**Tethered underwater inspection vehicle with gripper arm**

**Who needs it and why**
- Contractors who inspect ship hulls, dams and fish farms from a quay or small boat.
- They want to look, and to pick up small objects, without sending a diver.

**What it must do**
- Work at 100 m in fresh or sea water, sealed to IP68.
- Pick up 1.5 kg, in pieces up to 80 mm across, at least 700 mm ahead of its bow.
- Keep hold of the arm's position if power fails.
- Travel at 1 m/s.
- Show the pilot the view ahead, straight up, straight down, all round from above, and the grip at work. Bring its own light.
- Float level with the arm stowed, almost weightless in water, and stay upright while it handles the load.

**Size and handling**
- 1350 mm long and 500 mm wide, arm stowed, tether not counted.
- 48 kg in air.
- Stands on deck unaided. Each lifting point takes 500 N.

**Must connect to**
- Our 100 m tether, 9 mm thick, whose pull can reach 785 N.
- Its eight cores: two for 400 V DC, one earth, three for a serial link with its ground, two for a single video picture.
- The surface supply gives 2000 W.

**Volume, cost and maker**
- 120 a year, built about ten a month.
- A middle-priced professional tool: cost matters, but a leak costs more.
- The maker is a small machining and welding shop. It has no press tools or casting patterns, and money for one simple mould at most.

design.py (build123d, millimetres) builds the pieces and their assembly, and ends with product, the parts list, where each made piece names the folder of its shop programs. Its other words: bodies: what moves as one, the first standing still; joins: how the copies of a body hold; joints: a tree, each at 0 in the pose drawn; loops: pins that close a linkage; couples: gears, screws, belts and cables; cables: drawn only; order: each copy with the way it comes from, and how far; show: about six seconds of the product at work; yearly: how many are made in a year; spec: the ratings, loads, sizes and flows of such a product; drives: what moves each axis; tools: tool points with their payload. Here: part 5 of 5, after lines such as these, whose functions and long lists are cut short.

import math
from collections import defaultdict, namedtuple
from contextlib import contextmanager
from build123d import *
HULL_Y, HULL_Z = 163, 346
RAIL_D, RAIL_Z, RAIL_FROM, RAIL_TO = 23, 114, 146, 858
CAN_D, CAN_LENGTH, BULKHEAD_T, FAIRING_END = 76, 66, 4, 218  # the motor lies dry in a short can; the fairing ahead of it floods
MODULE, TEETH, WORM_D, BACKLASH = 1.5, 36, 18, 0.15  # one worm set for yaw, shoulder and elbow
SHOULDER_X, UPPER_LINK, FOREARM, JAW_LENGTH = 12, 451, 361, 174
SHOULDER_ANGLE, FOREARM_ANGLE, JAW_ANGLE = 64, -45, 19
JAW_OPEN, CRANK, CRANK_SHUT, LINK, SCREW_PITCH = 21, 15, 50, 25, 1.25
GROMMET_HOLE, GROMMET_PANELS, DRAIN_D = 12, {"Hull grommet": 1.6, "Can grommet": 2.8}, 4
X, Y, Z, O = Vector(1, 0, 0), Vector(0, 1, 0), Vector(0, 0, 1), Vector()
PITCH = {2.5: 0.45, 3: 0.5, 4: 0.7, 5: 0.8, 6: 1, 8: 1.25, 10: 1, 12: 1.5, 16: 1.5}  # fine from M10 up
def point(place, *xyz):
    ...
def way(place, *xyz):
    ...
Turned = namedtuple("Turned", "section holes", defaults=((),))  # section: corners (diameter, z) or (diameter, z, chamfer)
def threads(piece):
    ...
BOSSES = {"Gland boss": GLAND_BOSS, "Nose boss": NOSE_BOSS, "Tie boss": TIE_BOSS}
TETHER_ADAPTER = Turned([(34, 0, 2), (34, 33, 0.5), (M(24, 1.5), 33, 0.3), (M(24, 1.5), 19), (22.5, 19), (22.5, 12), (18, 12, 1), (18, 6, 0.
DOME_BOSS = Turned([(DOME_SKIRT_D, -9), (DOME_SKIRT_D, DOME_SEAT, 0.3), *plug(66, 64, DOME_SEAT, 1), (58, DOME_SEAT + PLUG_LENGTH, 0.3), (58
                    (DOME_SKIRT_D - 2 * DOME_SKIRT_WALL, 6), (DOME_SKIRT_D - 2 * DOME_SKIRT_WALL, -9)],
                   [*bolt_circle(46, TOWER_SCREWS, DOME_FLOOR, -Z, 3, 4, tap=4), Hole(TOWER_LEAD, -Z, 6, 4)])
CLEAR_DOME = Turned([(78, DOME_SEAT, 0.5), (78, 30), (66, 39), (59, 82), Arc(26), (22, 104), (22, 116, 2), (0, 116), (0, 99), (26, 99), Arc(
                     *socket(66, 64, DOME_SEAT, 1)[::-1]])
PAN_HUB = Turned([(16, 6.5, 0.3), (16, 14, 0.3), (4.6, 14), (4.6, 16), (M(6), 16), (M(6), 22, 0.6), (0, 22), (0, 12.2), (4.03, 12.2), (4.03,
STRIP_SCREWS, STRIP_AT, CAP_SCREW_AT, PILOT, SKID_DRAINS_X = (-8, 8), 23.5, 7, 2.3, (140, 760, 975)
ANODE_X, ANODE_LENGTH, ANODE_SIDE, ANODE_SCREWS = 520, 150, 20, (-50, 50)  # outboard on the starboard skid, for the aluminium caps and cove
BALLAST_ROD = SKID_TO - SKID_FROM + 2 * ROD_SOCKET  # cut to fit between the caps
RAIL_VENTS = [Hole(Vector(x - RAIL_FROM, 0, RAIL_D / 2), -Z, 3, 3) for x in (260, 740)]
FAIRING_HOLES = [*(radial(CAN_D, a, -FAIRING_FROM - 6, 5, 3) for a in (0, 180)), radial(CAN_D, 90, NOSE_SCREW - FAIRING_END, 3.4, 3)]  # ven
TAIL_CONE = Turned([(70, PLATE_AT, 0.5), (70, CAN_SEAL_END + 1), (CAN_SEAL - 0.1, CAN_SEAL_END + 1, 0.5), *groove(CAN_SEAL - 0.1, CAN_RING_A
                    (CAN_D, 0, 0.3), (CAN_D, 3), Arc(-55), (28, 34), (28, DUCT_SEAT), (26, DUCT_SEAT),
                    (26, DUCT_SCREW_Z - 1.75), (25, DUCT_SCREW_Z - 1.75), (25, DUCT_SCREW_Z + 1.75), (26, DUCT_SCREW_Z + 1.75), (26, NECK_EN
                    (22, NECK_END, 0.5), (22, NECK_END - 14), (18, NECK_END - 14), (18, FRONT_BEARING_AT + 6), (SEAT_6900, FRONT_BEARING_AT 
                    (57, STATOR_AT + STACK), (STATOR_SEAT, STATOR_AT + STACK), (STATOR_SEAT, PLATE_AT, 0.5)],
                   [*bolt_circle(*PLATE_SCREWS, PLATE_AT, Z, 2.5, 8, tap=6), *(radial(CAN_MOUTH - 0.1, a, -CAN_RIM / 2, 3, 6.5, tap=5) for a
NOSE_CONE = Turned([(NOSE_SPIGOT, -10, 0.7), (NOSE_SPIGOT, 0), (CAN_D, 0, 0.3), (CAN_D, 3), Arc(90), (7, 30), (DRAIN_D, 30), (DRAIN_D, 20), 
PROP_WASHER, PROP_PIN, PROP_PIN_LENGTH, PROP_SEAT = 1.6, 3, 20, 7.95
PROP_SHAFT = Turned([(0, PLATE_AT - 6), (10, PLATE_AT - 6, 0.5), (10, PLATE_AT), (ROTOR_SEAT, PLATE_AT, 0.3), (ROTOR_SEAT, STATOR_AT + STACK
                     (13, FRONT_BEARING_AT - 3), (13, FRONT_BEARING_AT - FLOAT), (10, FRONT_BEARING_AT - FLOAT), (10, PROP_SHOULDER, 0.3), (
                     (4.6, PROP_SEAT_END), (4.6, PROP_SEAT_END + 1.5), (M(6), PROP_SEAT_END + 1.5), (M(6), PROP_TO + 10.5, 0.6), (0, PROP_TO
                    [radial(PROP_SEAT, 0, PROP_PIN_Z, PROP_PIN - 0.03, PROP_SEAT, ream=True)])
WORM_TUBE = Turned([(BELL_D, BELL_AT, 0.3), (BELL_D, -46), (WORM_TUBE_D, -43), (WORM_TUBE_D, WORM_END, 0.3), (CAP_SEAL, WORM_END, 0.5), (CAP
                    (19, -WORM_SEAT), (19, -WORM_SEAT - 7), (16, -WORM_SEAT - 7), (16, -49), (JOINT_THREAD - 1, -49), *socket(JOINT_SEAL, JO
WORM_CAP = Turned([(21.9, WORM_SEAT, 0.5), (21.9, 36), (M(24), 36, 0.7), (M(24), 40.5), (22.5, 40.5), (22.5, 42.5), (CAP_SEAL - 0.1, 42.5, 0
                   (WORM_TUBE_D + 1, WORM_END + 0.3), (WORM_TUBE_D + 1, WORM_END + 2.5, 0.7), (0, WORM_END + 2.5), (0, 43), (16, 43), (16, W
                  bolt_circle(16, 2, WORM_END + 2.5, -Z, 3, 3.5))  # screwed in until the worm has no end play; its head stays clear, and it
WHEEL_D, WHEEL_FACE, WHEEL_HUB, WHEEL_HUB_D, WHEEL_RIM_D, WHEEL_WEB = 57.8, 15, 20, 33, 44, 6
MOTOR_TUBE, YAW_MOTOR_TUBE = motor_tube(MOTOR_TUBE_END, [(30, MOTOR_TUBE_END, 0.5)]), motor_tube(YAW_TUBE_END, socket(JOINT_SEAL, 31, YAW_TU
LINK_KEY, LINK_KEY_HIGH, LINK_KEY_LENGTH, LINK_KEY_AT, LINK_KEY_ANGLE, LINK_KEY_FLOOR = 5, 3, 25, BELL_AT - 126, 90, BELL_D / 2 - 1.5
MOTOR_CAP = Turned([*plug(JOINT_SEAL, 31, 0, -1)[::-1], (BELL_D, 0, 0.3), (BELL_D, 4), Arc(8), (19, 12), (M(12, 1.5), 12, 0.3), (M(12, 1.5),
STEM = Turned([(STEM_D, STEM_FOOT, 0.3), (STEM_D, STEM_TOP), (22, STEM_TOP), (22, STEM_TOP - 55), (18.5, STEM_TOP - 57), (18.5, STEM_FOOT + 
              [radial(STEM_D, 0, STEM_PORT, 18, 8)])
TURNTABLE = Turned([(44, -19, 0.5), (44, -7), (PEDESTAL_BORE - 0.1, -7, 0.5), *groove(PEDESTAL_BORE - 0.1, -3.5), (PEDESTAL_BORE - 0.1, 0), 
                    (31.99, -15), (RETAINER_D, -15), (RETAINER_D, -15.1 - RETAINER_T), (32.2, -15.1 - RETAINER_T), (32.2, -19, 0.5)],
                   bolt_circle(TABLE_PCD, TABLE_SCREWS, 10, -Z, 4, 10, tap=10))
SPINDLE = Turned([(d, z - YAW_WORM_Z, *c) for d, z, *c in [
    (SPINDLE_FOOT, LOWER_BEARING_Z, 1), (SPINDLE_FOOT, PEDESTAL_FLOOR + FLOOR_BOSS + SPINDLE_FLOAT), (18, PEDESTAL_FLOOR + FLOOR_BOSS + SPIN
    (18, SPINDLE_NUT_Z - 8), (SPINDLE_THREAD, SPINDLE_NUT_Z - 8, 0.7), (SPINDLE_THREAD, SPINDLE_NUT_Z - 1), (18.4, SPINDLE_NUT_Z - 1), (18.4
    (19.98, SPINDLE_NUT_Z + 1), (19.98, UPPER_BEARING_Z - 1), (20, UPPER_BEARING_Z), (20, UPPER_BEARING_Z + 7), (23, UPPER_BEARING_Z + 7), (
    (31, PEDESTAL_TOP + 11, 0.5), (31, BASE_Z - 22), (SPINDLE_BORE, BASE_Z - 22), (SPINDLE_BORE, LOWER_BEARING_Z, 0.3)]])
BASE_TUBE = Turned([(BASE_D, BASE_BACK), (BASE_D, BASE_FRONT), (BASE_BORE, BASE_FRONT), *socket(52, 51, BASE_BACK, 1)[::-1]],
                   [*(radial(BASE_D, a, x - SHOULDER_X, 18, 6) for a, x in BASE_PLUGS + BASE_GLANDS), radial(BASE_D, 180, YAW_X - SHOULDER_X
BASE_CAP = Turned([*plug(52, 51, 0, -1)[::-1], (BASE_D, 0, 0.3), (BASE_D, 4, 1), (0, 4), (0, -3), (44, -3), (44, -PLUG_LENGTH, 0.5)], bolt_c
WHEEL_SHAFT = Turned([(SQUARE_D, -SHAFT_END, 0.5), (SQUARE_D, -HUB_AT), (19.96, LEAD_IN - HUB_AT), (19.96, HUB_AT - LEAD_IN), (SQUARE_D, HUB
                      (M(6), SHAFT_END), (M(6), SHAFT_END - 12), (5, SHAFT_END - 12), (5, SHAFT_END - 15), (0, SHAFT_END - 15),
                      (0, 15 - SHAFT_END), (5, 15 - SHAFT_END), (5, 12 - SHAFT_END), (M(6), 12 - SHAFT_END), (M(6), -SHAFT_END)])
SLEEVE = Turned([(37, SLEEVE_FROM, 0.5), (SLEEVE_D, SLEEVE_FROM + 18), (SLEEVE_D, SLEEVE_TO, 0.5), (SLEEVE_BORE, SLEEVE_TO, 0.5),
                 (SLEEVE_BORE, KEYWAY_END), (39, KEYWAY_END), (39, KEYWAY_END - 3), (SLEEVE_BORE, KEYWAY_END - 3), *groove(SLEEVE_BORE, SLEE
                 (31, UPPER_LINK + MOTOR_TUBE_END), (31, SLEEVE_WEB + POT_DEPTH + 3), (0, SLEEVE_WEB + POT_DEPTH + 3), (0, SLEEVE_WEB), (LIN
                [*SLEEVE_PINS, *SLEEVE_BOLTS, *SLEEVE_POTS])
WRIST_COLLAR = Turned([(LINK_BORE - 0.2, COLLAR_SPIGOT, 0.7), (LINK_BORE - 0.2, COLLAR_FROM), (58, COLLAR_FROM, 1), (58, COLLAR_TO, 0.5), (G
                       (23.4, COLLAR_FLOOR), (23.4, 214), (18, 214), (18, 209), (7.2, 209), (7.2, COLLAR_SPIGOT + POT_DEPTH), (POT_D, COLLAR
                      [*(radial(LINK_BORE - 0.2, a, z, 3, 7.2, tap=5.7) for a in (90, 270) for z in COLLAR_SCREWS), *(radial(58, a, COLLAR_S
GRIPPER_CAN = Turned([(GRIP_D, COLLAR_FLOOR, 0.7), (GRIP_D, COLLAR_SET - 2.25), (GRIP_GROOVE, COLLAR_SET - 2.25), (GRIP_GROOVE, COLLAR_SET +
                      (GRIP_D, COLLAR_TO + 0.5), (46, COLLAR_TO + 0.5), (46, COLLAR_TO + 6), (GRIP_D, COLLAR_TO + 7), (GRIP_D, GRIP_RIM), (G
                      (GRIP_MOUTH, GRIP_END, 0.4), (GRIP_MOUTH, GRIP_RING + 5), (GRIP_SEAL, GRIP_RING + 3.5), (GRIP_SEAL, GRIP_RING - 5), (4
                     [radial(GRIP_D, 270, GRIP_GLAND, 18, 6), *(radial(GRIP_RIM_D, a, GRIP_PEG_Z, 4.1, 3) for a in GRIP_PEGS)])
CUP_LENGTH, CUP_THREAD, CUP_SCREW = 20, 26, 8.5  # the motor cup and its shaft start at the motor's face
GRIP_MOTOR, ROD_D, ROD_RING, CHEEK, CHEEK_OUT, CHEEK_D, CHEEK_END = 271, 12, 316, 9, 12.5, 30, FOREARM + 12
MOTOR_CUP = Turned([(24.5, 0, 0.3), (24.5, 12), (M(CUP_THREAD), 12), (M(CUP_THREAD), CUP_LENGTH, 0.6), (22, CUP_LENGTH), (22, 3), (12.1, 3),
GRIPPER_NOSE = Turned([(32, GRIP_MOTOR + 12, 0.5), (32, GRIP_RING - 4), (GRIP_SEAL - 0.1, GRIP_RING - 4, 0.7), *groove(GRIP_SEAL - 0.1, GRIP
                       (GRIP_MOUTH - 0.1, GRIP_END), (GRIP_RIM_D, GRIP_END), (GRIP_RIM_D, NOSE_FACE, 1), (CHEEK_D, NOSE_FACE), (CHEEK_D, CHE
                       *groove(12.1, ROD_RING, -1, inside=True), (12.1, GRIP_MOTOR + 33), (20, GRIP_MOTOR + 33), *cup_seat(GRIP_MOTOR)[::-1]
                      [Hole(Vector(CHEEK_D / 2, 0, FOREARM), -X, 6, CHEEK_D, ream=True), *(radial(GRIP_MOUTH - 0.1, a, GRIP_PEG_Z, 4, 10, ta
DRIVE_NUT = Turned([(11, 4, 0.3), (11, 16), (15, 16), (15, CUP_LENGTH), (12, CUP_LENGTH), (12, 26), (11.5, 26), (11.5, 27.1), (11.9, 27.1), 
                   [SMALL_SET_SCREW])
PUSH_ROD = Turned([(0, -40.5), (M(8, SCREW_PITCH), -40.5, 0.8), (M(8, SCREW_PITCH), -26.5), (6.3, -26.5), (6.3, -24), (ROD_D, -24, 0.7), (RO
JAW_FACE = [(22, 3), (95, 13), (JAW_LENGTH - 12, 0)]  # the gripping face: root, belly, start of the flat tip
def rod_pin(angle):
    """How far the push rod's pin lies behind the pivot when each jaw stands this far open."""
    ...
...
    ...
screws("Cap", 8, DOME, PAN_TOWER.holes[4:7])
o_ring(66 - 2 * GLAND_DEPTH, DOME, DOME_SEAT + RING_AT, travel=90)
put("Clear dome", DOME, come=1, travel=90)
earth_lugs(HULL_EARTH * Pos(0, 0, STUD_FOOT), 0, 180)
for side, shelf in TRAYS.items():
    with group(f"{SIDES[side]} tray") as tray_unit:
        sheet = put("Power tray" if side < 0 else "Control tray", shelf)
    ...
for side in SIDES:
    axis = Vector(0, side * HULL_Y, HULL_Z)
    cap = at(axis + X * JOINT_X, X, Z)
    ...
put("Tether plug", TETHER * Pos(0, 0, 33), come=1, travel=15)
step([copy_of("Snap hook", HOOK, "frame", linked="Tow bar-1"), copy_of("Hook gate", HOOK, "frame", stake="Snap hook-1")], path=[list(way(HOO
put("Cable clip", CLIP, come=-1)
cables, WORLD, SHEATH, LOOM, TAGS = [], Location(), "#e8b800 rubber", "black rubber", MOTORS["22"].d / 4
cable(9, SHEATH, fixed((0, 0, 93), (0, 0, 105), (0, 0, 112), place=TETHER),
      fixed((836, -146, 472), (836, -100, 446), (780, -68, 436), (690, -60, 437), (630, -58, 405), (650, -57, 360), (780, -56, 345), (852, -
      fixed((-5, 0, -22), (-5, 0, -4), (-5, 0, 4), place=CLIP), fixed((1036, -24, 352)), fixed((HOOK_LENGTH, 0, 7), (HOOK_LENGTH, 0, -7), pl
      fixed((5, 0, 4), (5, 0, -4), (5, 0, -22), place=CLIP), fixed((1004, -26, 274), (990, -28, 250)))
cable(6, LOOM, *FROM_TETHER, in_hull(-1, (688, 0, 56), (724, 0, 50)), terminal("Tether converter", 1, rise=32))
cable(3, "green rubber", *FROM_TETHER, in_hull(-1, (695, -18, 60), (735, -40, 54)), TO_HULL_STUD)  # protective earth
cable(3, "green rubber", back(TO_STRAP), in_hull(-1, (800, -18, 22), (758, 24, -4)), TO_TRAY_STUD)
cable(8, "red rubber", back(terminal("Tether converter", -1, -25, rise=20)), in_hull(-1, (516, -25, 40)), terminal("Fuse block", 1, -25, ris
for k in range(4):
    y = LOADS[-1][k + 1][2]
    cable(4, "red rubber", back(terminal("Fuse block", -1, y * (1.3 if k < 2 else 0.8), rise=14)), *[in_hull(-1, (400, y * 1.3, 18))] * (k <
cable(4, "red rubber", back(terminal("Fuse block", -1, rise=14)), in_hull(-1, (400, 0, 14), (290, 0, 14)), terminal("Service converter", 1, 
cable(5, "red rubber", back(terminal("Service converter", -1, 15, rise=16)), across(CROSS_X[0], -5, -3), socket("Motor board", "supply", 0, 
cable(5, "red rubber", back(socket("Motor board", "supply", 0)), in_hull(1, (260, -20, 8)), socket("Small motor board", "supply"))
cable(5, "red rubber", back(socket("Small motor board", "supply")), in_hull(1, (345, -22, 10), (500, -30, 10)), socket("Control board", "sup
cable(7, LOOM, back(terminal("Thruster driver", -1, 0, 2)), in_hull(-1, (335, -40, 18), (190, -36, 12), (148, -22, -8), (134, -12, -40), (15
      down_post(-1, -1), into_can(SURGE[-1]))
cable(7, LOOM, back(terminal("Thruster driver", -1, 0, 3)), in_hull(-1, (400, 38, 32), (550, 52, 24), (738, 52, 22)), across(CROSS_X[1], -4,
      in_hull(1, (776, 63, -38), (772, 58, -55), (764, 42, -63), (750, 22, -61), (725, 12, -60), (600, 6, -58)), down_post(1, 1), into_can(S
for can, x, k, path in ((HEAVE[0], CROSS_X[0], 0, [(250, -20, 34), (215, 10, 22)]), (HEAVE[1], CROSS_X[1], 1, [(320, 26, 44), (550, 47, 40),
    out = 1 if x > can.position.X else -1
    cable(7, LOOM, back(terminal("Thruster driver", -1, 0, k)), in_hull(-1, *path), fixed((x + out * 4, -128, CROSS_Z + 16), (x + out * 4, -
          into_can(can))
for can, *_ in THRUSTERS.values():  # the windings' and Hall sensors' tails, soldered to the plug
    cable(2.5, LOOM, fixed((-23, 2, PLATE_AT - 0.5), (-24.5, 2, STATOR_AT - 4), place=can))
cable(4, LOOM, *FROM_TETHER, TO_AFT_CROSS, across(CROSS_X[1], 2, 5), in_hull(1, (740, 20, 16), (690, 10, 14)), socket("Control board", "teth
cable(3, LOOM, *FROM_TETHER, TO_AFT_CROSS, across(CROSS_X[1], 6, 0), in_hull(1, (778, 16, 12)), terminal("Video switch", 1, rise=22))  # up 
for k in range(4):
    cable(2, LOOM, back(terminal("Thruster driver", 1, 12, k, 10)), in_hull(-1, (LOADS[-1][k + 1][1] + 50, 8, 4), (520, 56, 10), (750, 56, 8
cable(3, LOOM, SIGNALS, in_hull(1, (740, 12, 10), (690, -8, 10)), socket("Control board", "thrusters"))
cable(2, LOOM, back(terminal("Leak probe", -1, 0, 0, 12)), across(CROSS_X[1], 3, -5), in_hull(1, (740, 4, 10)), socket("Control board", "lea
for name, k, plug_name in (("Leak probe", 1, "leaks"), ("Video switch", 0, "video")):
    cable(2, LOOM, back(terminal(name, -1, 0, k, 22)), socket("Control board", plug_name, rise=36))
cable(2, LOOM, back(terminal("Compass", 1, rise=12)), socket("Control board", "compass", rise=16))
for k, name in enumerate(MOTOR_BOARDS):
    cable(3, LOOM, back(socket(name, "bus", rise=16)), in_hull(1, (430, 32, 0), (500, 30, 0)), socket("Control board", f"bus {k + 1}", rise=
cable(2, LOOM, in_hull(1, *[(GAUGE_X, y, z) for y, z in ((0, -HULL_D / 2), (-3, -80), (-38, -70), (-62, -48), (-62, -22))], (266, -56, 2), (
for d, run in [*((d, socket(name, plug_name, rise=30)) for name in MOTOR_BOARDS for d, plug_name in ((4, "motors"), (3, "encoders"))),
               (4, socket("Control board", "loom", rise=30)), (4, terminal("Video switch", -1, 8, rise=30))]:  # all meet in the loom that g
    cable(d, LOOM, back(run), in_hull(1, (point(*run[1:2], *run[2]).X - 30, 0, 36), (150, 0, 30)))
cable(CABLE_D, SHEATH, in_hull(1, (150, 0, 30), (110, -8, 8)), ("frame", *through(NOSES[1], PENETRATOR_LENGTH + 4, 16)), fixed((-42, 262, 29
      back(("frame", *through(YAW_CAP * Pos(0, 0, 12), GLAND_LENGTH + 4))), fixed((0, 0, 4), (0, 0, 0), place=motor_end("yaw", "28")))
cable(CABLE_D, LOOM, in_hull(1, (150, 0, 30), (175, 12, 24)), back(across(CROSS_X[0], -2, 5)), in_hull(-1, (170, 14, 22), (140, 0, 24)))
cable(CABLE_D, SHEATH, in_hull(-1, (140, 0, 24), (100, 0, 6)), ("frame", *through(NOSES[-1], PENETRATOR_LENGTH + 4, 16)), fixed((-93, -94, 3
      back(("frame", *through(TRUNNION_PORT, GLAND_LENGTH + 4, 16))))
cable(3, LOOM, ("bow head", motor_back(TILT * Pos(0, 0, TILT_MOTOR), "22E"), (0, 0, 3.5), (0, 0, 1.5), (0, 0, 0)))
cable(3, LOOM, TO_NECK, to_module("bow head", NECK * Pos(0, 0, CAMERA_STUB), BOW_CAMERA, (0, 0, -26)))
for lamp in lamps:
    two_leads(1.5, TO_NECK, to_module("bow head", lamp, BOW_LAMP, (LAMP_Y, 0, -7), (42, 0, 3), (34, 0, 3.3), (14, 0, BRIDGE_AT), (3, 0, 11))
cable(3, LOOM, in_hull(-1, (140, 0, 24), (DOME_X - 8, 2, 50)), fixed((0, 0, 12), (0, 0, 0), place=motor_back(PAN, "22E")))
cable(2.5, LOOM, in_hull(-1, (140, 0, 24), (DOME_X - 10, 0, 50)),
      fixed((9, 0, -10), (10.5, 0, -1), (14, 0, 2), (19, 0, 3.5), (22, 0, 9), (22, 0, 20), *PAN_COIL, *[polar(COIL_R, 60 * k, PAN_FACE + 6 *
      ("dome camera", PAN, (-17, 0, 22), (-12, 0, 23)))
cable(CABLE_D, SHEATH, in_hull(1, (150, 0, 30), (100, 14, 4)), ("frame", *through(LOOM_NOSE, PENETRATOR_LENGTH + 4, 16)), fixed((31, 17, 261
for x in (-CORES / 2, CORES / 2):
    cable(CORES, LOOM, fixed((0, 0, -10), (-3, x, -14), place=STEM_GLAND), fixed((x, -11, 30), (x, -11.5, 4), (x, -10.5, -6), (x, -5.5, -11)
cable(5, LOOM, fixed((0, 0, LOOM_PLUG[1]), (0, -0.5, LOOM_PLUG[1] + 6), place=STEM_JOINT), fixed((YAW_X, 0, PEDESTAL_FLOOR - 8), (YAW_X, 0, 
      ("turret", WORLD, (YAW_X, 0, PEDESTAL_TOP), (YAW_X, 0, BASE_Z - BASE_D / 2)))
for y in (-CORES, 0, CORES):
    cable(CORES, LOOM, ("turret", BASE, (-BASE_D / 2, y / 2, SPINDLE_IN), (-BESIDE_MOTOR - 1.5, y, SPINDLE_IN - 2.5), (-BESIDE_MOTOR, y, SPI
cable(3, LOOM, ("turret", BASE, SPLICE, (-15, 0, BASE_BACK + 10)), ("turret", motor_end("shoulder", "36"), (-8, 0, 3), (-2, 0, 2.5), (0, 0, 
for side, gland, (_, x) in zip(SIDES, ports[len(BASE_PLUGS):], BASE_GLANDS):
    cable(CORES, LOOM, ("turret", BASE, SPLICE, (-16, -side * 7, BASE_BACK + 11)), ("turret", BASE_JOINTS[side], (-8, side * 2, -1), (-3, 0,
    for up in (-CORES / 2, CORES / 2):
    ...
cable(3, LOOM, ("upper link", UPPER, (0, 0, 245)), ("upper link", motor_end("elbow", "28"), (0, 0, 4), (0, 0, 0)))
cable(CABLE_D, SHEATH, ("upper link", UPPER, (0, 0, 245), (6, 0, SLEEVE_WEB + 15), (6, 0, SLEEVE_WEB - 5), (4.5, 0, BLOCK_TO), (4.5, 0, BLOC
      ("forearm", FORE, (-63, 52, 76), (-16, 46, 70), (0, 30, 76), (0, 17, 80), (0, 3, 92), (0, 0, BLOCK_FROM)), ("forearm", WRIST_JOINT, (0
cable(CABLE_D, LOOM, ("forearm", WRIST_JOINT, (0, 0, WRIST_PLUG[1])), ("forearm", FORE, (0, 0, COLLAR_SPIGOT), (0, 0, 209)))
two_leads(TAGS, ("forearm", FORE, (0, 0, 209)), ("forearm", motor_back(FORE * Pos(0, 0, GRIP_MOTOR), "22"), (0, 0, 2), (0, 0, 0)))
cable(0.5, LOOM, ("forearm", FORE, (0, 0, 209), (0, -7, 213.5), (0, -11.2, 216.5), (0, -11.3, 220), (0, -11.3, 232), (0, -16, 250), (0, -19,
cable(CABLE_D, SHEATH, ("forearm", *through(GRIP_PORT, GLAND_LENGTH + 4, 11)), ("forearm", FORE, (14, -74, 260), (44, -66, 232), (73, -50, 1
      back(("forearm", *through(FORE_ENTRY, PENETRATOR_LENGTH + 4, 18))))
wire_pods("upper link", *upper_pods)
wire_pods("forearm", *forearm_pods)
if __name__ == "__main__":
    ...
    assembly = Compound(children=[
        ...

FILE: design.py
        *[place * piece for piece in [make_o_ring(70, 1.5)] for place in places["O-ring 70x1.5"]],  # O-ring 70x1.5
        *[place * piece for piece in [make_o_ring(20, 1.5)] for place in places["O-ring 20x1.5"]],  # O-ring 20x1.5
        *[place * piece for piece in [make_o_ring(49.5, 1.5)] for place in places["O-ring 49.5x1.5"]],  # O-ring 49.5x1.5
        *[place * piece for piece in [make_o_ring(29.5, 1.5)] for place in places["O-ring 29.5x1.5"]],  # O-ring 29.5x1.5
        *[place * piece for piece in [make_o_ring(28, 1.5)] for place in places["O-ring 28x1.5"]],  # O-ring 28x1.5
        *[place * piece for piece in [make_o_ring(35, 1.5)] for place in places["O-ring 35x1.5"]],  # O-ring 35x1.5
        *[place * piece for piece in [make_o_ring(12, 1.5)] for place in places["O-ring 12x1.5"]],  # O-ring 12x1.5
        *[place * piece for piece in [make_o_ring(39, 1.5)] for place in places["O-ring 39x1.5"]],  # O-ring 39x1.5
        *[place * piece for piece in [make_o_ring(44, 1.5)] for place in places["O-ring 44x1.5"]],  # O-ring 44x1.5
        *[place * piece for piece in [make_o_ring(40.5, 1.5)] for place in places["O-ring 40.5x1.5"]],  # O-ring 40.5x1.5
        *[place * piece for piece in [make_o_ring(18, 1.5)] for place in places["O-ring 18x1.5"]],  # O-ring 18x1.5
        *[place * piece for piece in [make_o_ring(63.5, 1.5)] for place in places["O-ring 63.5x1.5"]],  # O-ring 63.5x1.5
        *[place * piece for piece in [make_o_ring(164.4, 3.5)] for place in places["O-ring 164.4x3.5"]],  # O-ring 164.4x3.5
        *[place * piece for piece in [make_bearing(6900, False)] for place in places["Bearing 6900 outer"]],  # Bearing 6900 outer
        *[place * piece for piece in [make_bearing(6900, True)] for place in places["Bearing 6900 inner"]],  # Bearing 6900 inner
        *[place * piece for piece in [make_bearing(7900, False)] for place in places["Bearing 7900 outer"]],  # Bearing 7900 outer
        *[place * piece for piece in [make_bearing(7900, True)] for place in places["Bearing 7900 inner"]],  # Bearing 7900 inner
        *[place * piece for piece in [make_bearing(6901, False)] for place in places["Bearing 6901 outer"]],  # Bearing 6901 outer
        *[place * piece for piece in [make_bearing(6901, True)] for place in places["Bearing 6901 inner"]],  # Bearing 6901 inner
        *[place * piece for piece in [make_bearing(6002, False)] for place in places["Bearing 6002 outer"]],  # Bearing 6002 outer
        *[place * piece for piece in [make_bearing(6002, True)] for place in places["Bearing 6002 inner"]],  # Bearing 6002 inner
        *[place * piece for piece in [make_bearing(6804, False)] for place in places["Bearing 6804 outer"]],  # Bearing 6804 outer
        *[place * piece for piece in [make_bearing(6804, True)] for place in places["Bearing 6804 inner"]],  # Bearing 6804 inner
        *[place * piece for piece in [make_lip_seal(10, 19)] for place in places["Lip seal 10x19"]],  # Lip seal 10x19
        *[place * piece for piece in [make_lip_seal(10, 22)] for place in places["Lip seal 10x22"]],  # Lip seal 10x22
        *[place * piece for piece in [make_lip_seal(25, 40)] for place in places["Lip seal 25x40"]],  # Lip seal 25x40
        *[place * piece for piece in [make_motor("22")] for place in places["Gear motor 22"]],  # Gear motor 22
        *[place * piece for piece in [make_motor("22E")] for place in places["Gear motor 22E"]],  # Gear motor 22E
        *[place * piece for piece in [make_motor("28")] for place in places["Gear motor 28"]],  # Gear motor 28
        *[place * piece for piece in [make_motor("36")] for place in places["Gear motor 36"]],  # Gear motor 36
        *[place * piece for piece in [make_motor_shaft("22")] for place in places["Motor shaft 22"]],  # Motor shaft 22
        *[place * piece for piece in [make_motor_shaft("22E")] for place in places["Motor shaft 22E"]],  # Motor shaft 22E
        *[place * piece for piece in [make_motor_shaft("28")] for place in places["Motor shaft 28"]],  # Motor shaft 28
        *[place * piece for piece in [make_motor_shaft("36")] for place in places["Motor shaft 36"]],  # Motor shaft 36
        *[place * piece for piece in [make_unit("Tether converter")] for place in places["Tether converter"]],  # Tether converter
        *[place * piece for piece in [make_unit("Service converter")] for place in places["Service converter"]],  # Service converter
        *[place * piece for piece in [make_unit("Thruster driver")] for place in places["Thruster driver"]],  # Thruster driver
        *[place * piece for piece in [make_unit("Fuse block")] for place in places["Fuse block"]],  # Fuse block
        *[place * piece for piece in [make_unit("Video switch")] for place in places["Video switch"]],  # Video switch
        *[place * piece for piece in [make_unit("Compass")] for place in places["Compass"]],  # Compass
        *[place * piece for piece in [make_unit("Leak probe")] for place in places["Leak probe"]],  # Leak probe
        *[place * piece for piece in [make_stator()] for place in places["Thruster stator"]],  # Thruster stator
        *[place * piece for piece in [make_rotor()] for place in places["Thruster rotor"]],  # Thruster rotor
        *[place * piece for piece in [make_motor_plug()] for place in places["Motor plug"]],  # Motor plug
        *[place * piece for piece in [make_nut(4)] for place in places["Painted nut M4"]],  # Painted nut M4
        *[place * piece for piece in [make_nut(5)] for place in places["Lock nut M5"]],  # Lock nut M5
        *[place * piece for piece in [make_nut(6)] for place in places["Lock nut M6"]],  # Lock nut M6
        *[place * piece for piece in [make_dog_bolt()] for place in places["Dog-point bolt M6x8"]],  # Dog-point bolt M6x8
        *[place * piece for piece in [make_washer(6.4, 18, PROP_WASHER)] for place in places["Propeller washer"]],  # Propeller washer
        *[place * piece for piece in [make_washer(8.4, 16, PROP_WASHER)] for place in places["Washer M8"]],  # Washer M8
        *[place * piece for piece in [make_ballast_rod()] for place in places["Ballast rod"]],  # Ballast rod
        *[place * piece for piece in [make_anode()] for place in places["Anode"]],  # Anode
        *[place * piece for piece in [make_thread_bush()] for place in places["Thread bush"]],  # Thread bush
        *[place * piece for piece in [make_washer(4.3, 12, 1)] for place in places["Large washer M4"]],  # Large washer M4
        *[place * piece for piece in [make_washer(6.4, 18, 1.6)] for place in places["Large washer M6"]],  # Large washer M6
        *[place * piece for piece in [make_dowel(8)] for place in places["Dowel 4x8"]],  # Dowel 4x8
        *[place * piece for piece in [make_dowel(24)] for place in places["Dowel 4x24"]],  # Dowel 4x24
        *[place * piece for piece in [make_dowel(PROP_PIN_LENGTH, PROP_PIN)] for place in places["Dowel 3x20"]],  # Dowel 3x20
        *[place * piece for piece in [make_washer(3, 4.2, STANDOFF)] for place in places["Standoff"]],  # Standoff
        *[place * piece for piece in [make_insert()] for place in places["Insert"]],  # Insert
        *[place * piece for piece in [make_washer(6.04, 8, 5)] for place in places["Jaw bush"]],  # Jaw bush
        *[place * piece for piece in [make_grommet(GROMMET_PANELS["Hull grommet"])] for place in places["Hull grommet"]],  # Hull grommet
        *[place * piece for piece in [make_grommet(GROMMET_PANELS["Can grommet"])] for place in places["Can grommet"]],  # Can grommet
        *[place * piece for piece in [make_washer(18.2, 24, 0.5)] for place in places["Trunnion washer"]],  # Trunnion washer
        *[place * piece for piece in [make_earth_stud()] for place in places["Earth stud"]],  # Earth stud
        *[place * piece for piece in [make_hull_stud()] for place in places["Hull stud"]],  # Hull stud
        *[place * piece for piece in [make_nut(4)] for place in places["Nut M4"]],  # Nut M4
        *[place * piece for piece in [make_earth_lug()] for place in places["Earth lug"]],  # Earth lug
        *[place * piece for piece in [make_washer(4.1, 7.6, 0.9)] for place in places["Spring washer M4"]],  # Spring washer M4
        *[place * piece for piece in [make_key()] for place in places["Key"]],  # Key
        *[place * piece for piece in [make_long_key()] for place in places["Long key"]],  # Long key
        *[place * piece for piece in [make_link_key()] for place in places["Link key"]],  # Link key
        *[place * piece for piece in [make_circlip()] for place in places["Circlip"]],  # Circlip
        *[place * piece for piece in [make_retaining_ring()] for place in places["Retaining ring"]],  # Retaining ring
        *[place * piece for piece in [make_shoulder_screw()] for place in places["Shoulder screw"]],  # Shoulder screw
        *[place * piece for piece in [make_spindle_nut()] for place in places["Spindle nut"]],  # Spindle nut
        *[place * piece for piece in [make_bush()] for place in places["Bush"]],  # Bush
        *[place * piece for piece in [make_washer(20.2, 40, 1)] for place in places["Thrust washer"]],  # Thrust washer
        *[place * piece for piece in [make_potting("Potting")] for place in places["Potting"]],  # Potting
        *[place * piece for piece in [make_potting("Spindle potting")] for place in places["Spindle potting"]],  # Spindle potting
        *[place * piece for piece in [make_potting("Post potting")] for place in places["Post potting"]],  # Post potting
        *[place * piece for piece in [make_potting("Stub potting")] for place in places["Stub potting"]],  # Stub potting
        *[place * piece for piece in [make_gland()] for place in places["Cable gland"]],  # Cable gland
        *[place * piece for piece in [make_penetrator()] for place in places["Penetrator"]],  # Penetrator
        *[place * piece for piece in [make_port_plug()] for place in places["Port plug"]],  # Port plug
        *[place * piece for piece in [make_port_plug()] for place in places["Vent plug"]],  # Vent plug
        *[place * piece for piece in [make_tie_plug()] for place in places["Tie plug"]],  # Tie plug
        *[place * piece for piece in [make_stem_plug()] for place in places["Stem plug"]],  # Stem plug
        *[place * piece for piece in [make_inline_plug(*LOOM_PLUG)] for place in places["Loom plug"]],  # Loom plug
        *[place * piece for piece in [make_inline_plug(*WRIST_PLUG)] for place in places["Wrist plug"]],  # Wrist plug
        *[place * piece for piece in [make_depth_gauge()] for place in places["Depth gauge"]],  # Depth gauge
        *[place * piece for piece in [make_tether_socket()] for place in places["Tether socket"]],  # Tether socket
        *[place * piece for piece in [make_tether_plug()] for place in places["Tether plug"]],  # Tether plug
        *[place * piece for piece in [make_tether_elbow()] for place in places["Tether elbow"]],  # Tether elbow
        *[place * piece for piece in [make_cable_clip()] for place in places["Cable clip"]],  # Cable clip
        *[place * piece for piece in [make_snap_hook()] for place in places["Snap hook"]],  # Snap hook
        *[place * piece for piece in [make_hook_gate()] for place in places["Hook gate"]],  # Hook gate
        *[place * piece for piece in [make_pod_camera()] for place in places["Pod camera"]],  # Pod camera
        *[place * piece for piece in [make_washer(19, 24.6, CAMERA_RING)] for place in places["Camera ring"]],  # Camera ring
        *[place * piece for piece in [make_pod_lamp()] for place in places["Pod lamp"]],  # Pod lamp
        *[place * piece for piece in [make_dome_camera()] for place in places["Dome camera"]],  # Dome camera
    ])

YELLOW, STEEL, DARK, BLACK = "#e8b800 paint", "stainless steel", "#3c3c40 paint", "black paint"
SS, AL, POM = "stainless steel 316", "aluminium 6061-T6", "acetal (POM)"
MADE = {  # material and finish: the pieces, each with its section if it is threaded
    (SS, YELLOW): {**dict.fromkeys([
        "Port hull tube", "Starboard hull tube", "Port bow dome", "Starboard bow dome", "Stern dome", "Hull flange", "Cap ring", "Handle", "Mid leg", "Lower post", "Upper post", "Front post",
        "Diagonal", "Skid tie", "Rail tie", "Cross tube", "Stub", "Lower brace", "Upper brace", "Tank strut", "Tee arm", "Tow bar", "Port skid", "Starboard skid", "Hull rib", "Front rib", "Rail",
        "Hoop", "Bow pipe", "Rubbing strip", "Bulkhead", "Fairing", "Tow eye", "Tow root", "Tow cheek", "Tank tube", "Tank dome", "Guard", "Pedestal tube", "Pedestal flange",
        "Pedestal floor", "Thruster can", "Tee flange", "Pipe flange", "Base nose", "Gear drum",
        "Fork hub", "Fork plate", "Fork block", "Upper tube", "Forearm tube", "Pod bridge", "Lamp bridge", "Forearm post", "Clamp post", "Pod clamp", "Port bracket", "Starboard bracket", "Ear"]),
        **BOSSES, "Dome boss": DOME_BOSS, "Worm tube": WORM_TUBE, "Trunnion": TRUNNION,
        "Stem": STEM, "Spindle": SPINDLE, "Base tube": BASE_TUBE, "Gripper can": GRIPPER_CAN, "Pod cap": POD_CAP, "Entry cap": ENTRY_CAP,
        "Tilt barrel": TILT_BARREL, "Camera neck": CAMERA_NECK},
    (SS, STEEL): {"Tether adapter": TETHER_ADAPTER, "Propeller shaft": PROP_SHAFT, "Small coupling": None, "Large coupling": None, "Wheel shaft": WHEEL_SHAFT,
                  "Push rod": PUSH_ROD, "Jaw": None, "Jaw link": None, "Tilt shaft": TILT_SHAFT, "Tray lug": None, "Ballast slug": None, "Tank rib": None},
    ("case-hardening steel 16MnCr5", "steel"): {"Worm": None},  # it runs greased, in a sealed housing
    # Caps, covers, motor housings and pods are aluminium, to keep the weight low in the vehicle. They are anodised all over under their paint, and the zinc anode guards any scratch
    (AL, DARK): {"Tail cone": TAIL_CONE, "Nose cone": NOSE_CONE, "Turntable": TURNTABLE, "Base cap": BASE_CAP},
    (AL, "#77787c paint"): {"Sleeve": SLEEVE},
    (AL, YELLOW): {"Bumper": None, "Gear cover": None, "Drive cap": DRIVE_CAP, "Worm cap": WORM_CAP, "Motor cap": MOTOR_CAP, "Gripper nose": GRIPPER_NOSE, "Camera body": CAMERA_BODY,
                   "Motor tube": MOTOR_TUBE, "Yaw motor tube": YAW_MOTOR_TUBE, "Elbow hub": None},
    (AL, BLACK): {"Lamp body": LAMP_BODY, "Lamp bezel": POD_BEZEL, "Camera bezel": CAMERA_BEZEL},

    (AL, "aluminium"): {"Bearing plate": None, "Spindle spacer": None, "Motor plate": None, "Motor cup": MOTOR_CUP, "Pan hub": PAN_HUB,
                        "Wrist collar": WRIST_COLLAR, "Pod body": POD_BODY, "Pod bezel": POD_BEZEL},
    ("aluminium 5052-H32", "aluminium"): {"Power tray": None, "Control tray": None},
    ("phosphor bronze", "bronze"): {"Drive nut": DRIVE_NUT, "Coupling disc": None},
    (POM, "#e8b800 plastic"): {"Skid cap": None, "Trunnion cap": TRUNNION_CAP},
    (POM, "black plastic"): {"Pan tower": None, "Jaw washer": None, "Gasket": None},
    ("acrylic", "clear"): {"Clear dome": CLEAR_DOME, "Window": None},
    ("ASA", "black plastic"): {"Duct": None},
    ("PA12", "black plastic"): {"Left propeller": None, "Right propeller": None},
    ("FR4", "green"): dict.fromkeys(BOARDS),
}


def bought(name, finish=STEEL, grams=None, piece=None, **more):
    return {"bought": name, "finish": finish, **({"grams": grams} if grams else {}), **({"threads": threads(piece)} if piece else {}), **more}


MOTOR_NAMES = {"22": ("planetary gear motor 22 mm 24 V 50 rpm 0.65 N m", 90), "22E": ("planetary gear motor 22 mm 24 V 13 rpm 1 N m with encoder", 95),
               "28": ("planetary gear motor 28 mm 24 V 100 rpm 1 N m with battery-free multi-turn absolute encoder", 255),
               "36": ("planetary gear motor 36 mm 24 V 60 rpm 3 N m with battery-free multi-turn absolute encoder", 495)}
UNIT_NAMES = {"Tether converter": ("isolated DC converter 400 V to 48 V 2000 W, with input fuse, covered terminals, heat sink and two fans", 1500),
              "Service converter": ("DC converter 48 V to 24 V 240 W with heat sink", 180), "Thruster driver": ("brushless motor driver 48 V 15 A with heat sink", 95),
              "Fuse block": ("six-way fuse block 58 V 15 A with negative bus", 90), "Video switch": ("four-channel video switch with twisted-pair driver 12 V", 110), "Compass": ("tilt-compensated compass module 5 V", 20),
              "Leak probe": ("water leak probe 5 V", 8)}
THRUSTER_MOTOR = "frameless brushless motor 60 x 20, 48 V 375 W 0.9 N m, with Hall sensors"
BOUGHT = {
    **{name: bought(f"{STANDARDS[kind]} {thread_name(kind, d)}x{length}", YELLOW if painted else STEEL) for name, (kind, d, length, painted) in screw_sizes.items()},
    **{name: bought(f"ORING {bore:g}x{cord:g}", "black rubber", material="rubber NBR") for name, (bore, cord) in ring_sizes.items()},
    **{f"Bearing {number} {race}": bought("angular contact ball bearing 7900, 10 x 22 x 6" if number == 7900 else f"BEARING {number}") for number in BEARINGS for race in ("outer", "inner")},
    **{f"Lip seal {bore}x{d}": bought(f"pressure shaft seal {bore} x {d} x 7 with PTFE lip, 20 bar", "black rubber", material="rubber NBR") for bore, d in ((10, 19), (10, 22), (25, 40))},
    **{f"Gear motor {size}": bought(name, STEEL, grams, Turned([], motor_holes(size))) for size, (name, grams) in MOTOR_NAMES.items()},
    **{f"Motor shaft {size}": bought(name) for size, (name, grams) in MOTOR_NAMES.items()},
    **{name: bought(sold_as, "aluminium", grams, Turned([], unit_holes(name))) for name, (sold_as, grams) in UNIT_NAMES.items()},
    "Thruster stator": bought(THRUSTER_MOTOR, "copper", 230), "Thruster rotor": bought(THRUSTER_MOTOR, STEEL, 130),
    "Painted nut M4": bought("ISO4032 M4", YELLOW), "Lock nut M5": bought("ISO7040 M5"), "Lock nut M6": bought("ISO7040 M6"), "Dog-point bolt M6x8": bought("hexagon set screw with full dog point M6 x 8", piece=DOG_BOLT),
    "Washer M8": bought("ISO7089 M8"), "Propeller washer": bought("large washer ISO 7093 M6"), "Dowel 3x20": bought("ISO2338 3x20"),
    "Ballast rod": bought(f"ROD M6x{BALLAST_ROD}"), "Thread bush": bought("stainless flanged thread bush, M6 inside, M10 x 1 outside", piece=THREAD_BUSH),
    "Large washer M4": bought("large washer ISO 7093 M4", YELLOW), "Large washer M6": bought("large washer ISO 7093 M6", YELLOW), "Dowel 4x8": bought("ISO2338 4x8"), "Dowel 4x24": bought("ISO2338 4x24"),
    "Standoff": bought("STANDOFF M3x8"), "Insert": bought("INSERT M3x4", "brass"), "Jaw bush": bought("polymer sleeve bush 6 x 8 x 5", "grey plastic", material=POM),
    **{name: bought(f"split nylon snap-in cable bush for a 12 mm hole, walls to {panel} mm", "black plastic", material="PA6", flexible=True) for name, panel in GROMMET_PANELS.items()},
    "Worm wheel": bought(f"throated worm wheel, module {MODULE:g}, {TEETH} teeth, CuSn12Ni, bore 20 with keyway", "bronze", material="phosphor bronze"), "Long key": bought(f"parallel key DIN 6885 B 6 x 6 x {WHEEL_HUB}"),
    "Anode": bought(f"zinc bar anode {ANODE_LENGTH} x {ANODE_SIDE} x {ANODE_SIDE}", "zinc", material="zinc"), "Camera ring": bought("silicone spacer ring 19 x 24.6 x 12.5, 40 Shore A", "black rubber", material="silicone"),
    "Motor plug": bought("keyed panel plug with its socket, 3 poles 15 A and 5 signal poles", "black plastic", 4, material="PA6"),
    "Hull stud": bought("stainless weld stud M4 x 10 with flange", material=SS, threads=[{"male": True, "d": 4, "pitch": PITCH[4], "from": [0, 0, STUD_FOOT], "to": [0, 0, STUD_FOOT + 10]}]),
    "Trunnion washer": bought("PTFE thrust washer 18 x 24 x 0.5", "white plastic", material="PTFE"), "Earth stud": bought("STUD M4x12"), "Nut M4": bought("ISO4032 M4"),
    "Earth lug": bought("bare ring terminal 2.5 mm2, M4", material="copper"), "Spring washer M4": bought("spring lock washer M4, DIN 127 B, 4.1 x 7.6 x 0.9"),
    "Retaining ring": bought("internal circlip, inverted lugs, JV 32 x 1.2"), "Link key": bought(f"low parallel key DIN 6885-3 A 5 x 3 x {LINK_KEY_LENGTH}"),
    "Key": bought("parallel key DIN 6885 A 6 x 6 x 18"), "Circlip": bought("external circlip DIN 471 12 x 1", flexible=True),
    "Shoulder screw": bought("shoulder screw ISO 7379 6 x 25 M5", threads=[{"male": True, "d": 5, "pitch": 0.8, "from": [0, 0, -25], "to": [0, 0, -34.5]}]),
    "Spindle nut": bought("bearing lock nut KM4 M20 x 1", piece=SPINDLE_NUT), "Bush": bought("flanged polymer bush 20 x 23 x 7", "grey plastic", material=POM),
    "Thrust washer": bought("PTFE thrust washer 20 x 40 x 1", "white plastic", material="PTFE"), **{name: bought("polyurethane potting resin", "black plastic", round(bore ** 2 / 120, 1)) for name, (_, bore) in POTS.items()},
    "Cable gland": bought("stainless compression cable penetrator M12 x 1.5, 30 bar", piece=GLAND), "Penetrator": bought("stainless compression cable penetrator M16 x 1.5, 30 bar", piece=PENETRATOR),
    "Loom plug": bought("keyed in-line plug with its socket, 19 poles 3 A, 10 x 26", "black plastic", 4, material="PA6"), "Stem plug": bought("sealing screw plug M20 x 1.5 with O-ring", YELLOW, piece=STEM_PLUG),
    "Wrist plug": bought("keyed underwater in-line plug with its socket, 8 poles 3 A, 13 x 46, 30 bar", "black rubber", 12, material="rubber CR"),
    "Vent plug": bought("sealing screw plug M12 x 1.5 with O-ring", YELLOW, piece=PORT_PLUG), "Tie plug": bought("sealing screw plug M8 with O-ring", YELLOW, piece=TIE_PLUG),
    "Port plug": bought("sealing screw plug M12 x 1.5 with O-ring", piece=PORT_PLUG), "Depth gauge": bought("pressure sensor 0 to 30 bar, 5 V, M12 x 1.5", piece=DEPTH_GAUGE),
    "Tether socket": bought("underwater bulkhead socket, 8 poles 600 V 10 A, M24 x 1.5", grams=110, piece=TETHER_SOCKET), "Tether plug": bought("underwater cable plug, 8 poles 600 V 10 A", grams=160, piece=TETHER_PLUG),
    "Tether elbow": bought("welding elbow 22 x 1.5, 90 degrees", YELLOW, material=SS), "Cable clip": bought("stainless double cable clamp for 9 mm", material=SS),
    "Snap hook": bought("stainless wire-gate snap hook 6 x 80", material=SS), "Hook gate": bought("stainless wire-gate snap hook 6 x 80", material="stainless spring steel 301", flexible=True),
    "Pod camera": bought("colour camera module 700 TVL 12 V 1 W", "black plastic", 14), "Pod lamp": bought("LED lamp module 24 V 20 W with driver and reflector", "aluminium", 18, POD_LAMP),
    "Dome camera": bought("colour block camera 700 TVL 12 V 1 W", "black plastic", 22, Turned([], DOME_CAMERA_HOLES)),
}


def joint(name, on, moves, place, span=None, kind="hinge", axis=None):
    return {"name": name, "type": kind, "on": on, "moves": moves, "at": list(place.position), "axis": list(axis or way(place, 0, 0, 1)), **({"range": span} if span else {})}


def drive(name, rated, peak, speed, turned_round=False):
    return {"joint": name, "by": motors[name][::-1] if turned_round else motors[name], "rated": rated, "peak": peak, "speed": speed}


ELBOW_BEND = SHOULDER_ANGLE - FOREARM_ANGLE
GRIP_RANGE = [round(rod_pin(JAW_ANGLE) - rod_pin(angle), 2) for angle in (0.1, JAW_OPEN)]
JAW_AXIS = way(FORE, 1, 0, 0)
FOLDED = {"shoulder": 60, "elbow": 30}  # the arm's weight then lies on the yaw axis

product = {
    "name": "Twin-hull inspection ROV with gripper arm",
    "yearly": 120,
    "pieces": {**{name: {"folder": name.lower().replace(" ", "_"), "material": material, "finish": finish, **({"threads": threads(piece)} if piece else {})}
                  for (material, finish), pieces in MADE.items() for name, piece in pieces.items()}, **BOUGHT},
    "bodies": dict(bodies),
    "joins": joins,
    "joints": [
        joint("yaw", "frame", "turret", YAW, [0, 360]),  # half a turn each way from dead ahead
        joint("shoulder", "turret", "upper link", SHOULDER, [-SHOULDER_ANGLE, 140 - SHOULDER_ANGLE]),
        joint("elbow", "upper link", "forearm", ELBOW, [-ELBOW_BEND, 140 - ELBOW_BEND]),
        *(joint(f"{name} worm", housing, f"{name} worm", gear * ALONG_WORM) for name, (gear, _, housing, _) in GEARS.items()),
        joint("grip", "forearm", "push rod", ROD, GRIP_RANGE, "slide"),
        joint("grip nut", "forearm", "grip nut", FORE * Pos(0, 0, GRIP_MOTOR + CUP_LENGTH)),
        *(joint(f"{SIDES[side]} jaw", "forearm", f"{SIDES[side]} jaw", jaw) for side, jaw in JAWS.items()),
        *(joint(f"{title} link", "push rod", f"{title} link", ROD, axis=JAW_AXIS) for title in SIDES.values()),
        joint("tilt", "frame", "bow head", TILT, [-113, 107]),
        joint("pan", "frame", "dome camera", PAN, [-180, 180]),
        *(joint(name, "frame", name, can) for name, (can, _, _) in THRUSTERS.items()),
    ],
    "loops": [{"between": [f"{title} link", f"{title} jaw"], "at": list(CRANK_PINS[side]), "axis": list(JAW_AXIS)} for side, title in SIDES.items()],
    "couples": [*({"follows": f"{name} worm", "drive": name, "ratio": -TEETH, "between": [mesh["worm"], mesh["wheel"]]} for name, mesh in meshes.items()),
                {"follows": "grip nut", "drive": "grip", "ratio": -360 / SCREW_PITCH, "between": [drive_nut, rod]}],
    # The worms pass on 47 % of their motors' torque and the gripper's screw 23 %; the peaks are those of the boards' current limits.
    "drives": [drive("yaw", 17, 24, 16), drive("shoulder", 50, 65, 10), drive("elbow", 17, 24, 16), drive("grip", 750, 1000, 1), drive("tilt", 1, 1.3, 78, True), drive("pan", 1, 1.3, 78),
               *(drive(name, 0.9, 1.6, 24000) for name in THRUSTERS)],
    "tools": [{"on": jaws[-1], "at": list(point(FORE, 0, 0, FOREARM + JAW_FACE[1][0])), "payload_kg": 1.5}],
    "cables": cables,
    "order": order,
    "show": [
        {"light": True, "move": {**FOLDED, "tilt": -35, "pan": 120, **dict.fromkeys(THRUSTERS, 720)}, "seconds": 0.9},
        {"move": {"yaw": 180, "pan": 0, "tilt": 10}, "seconds": 1.1},
        {"move": {"shoulder": -52, "elbow": -50, "grip": GRIP_RANGE[1], "tilt": -20}, "seconds": 1.4},
        {"move": {"grip": GRIP_RANGE[0]}, "seconds": 0.5},
        {"move": {**FOLDED, "tilt": 80, **dict.fromkeys(THRUSTERS, 2160)}, "seconds": 1.3},
        {"move": {"yaw": 0, "tilt": 0}, "seconds": 1.1},
        {"move": {"shoulder": 0, "elbow": 0, "grip": 0}, "seconds": 0.8},
    ],
    # No thruster works in roll. The righting moment is 15 N m with the arm folded, 27 with it stretched ahead and 9 with it straight up; with the payload it is 8 folded and 24 stretched.
    # While the jaws grip, the controller keeps them under 950 above the skids' soles, which leaves 4 N m at the least. It slews the arm only when it is folded over the yaw axis:
    # the vehicle is trimmed level in that pose and heels under 3 degrees all the way round, or under 7 with the payload and the shoulder right back.
    # The arm works ahead or astern, aimed by the surge thrusters, and the heave thrusters hold the pitch: the payload at full reach asks 65 N of the fore one's 75.
    "spec": {"grams": 48000, "size": [1350, 500, None], "volts": 400, "watts": 2000, "ip": 68,
             "loads": [{"on": "Tow bar-1", "newtons": 785, "way": list(way(TOW, 1, 0, 0))}, *({"on": f"Handle-{k}", "newtons": 500, "way": [0, 0, 1]} for k in (1, 2))],
             "flows": [{"of": "water", "in": [SKID_DRAINS_X[0], -HULL_Y, 0.6], "out": [RAIL_FROM + RAIL_VENTS[0].at.X, -HULL_Y, RAIL_Z + RAIL_D / 2 - 0.6], "bore": 2},
                       {"of": "water", "in": list(point(SURGE[-1], 0, 0, -FAIRING_END - 26)), "out": list(point(SURGE[-1], *FAIRING_HOLES[0].at - X * 0.6)), "bore": 3}]},
}
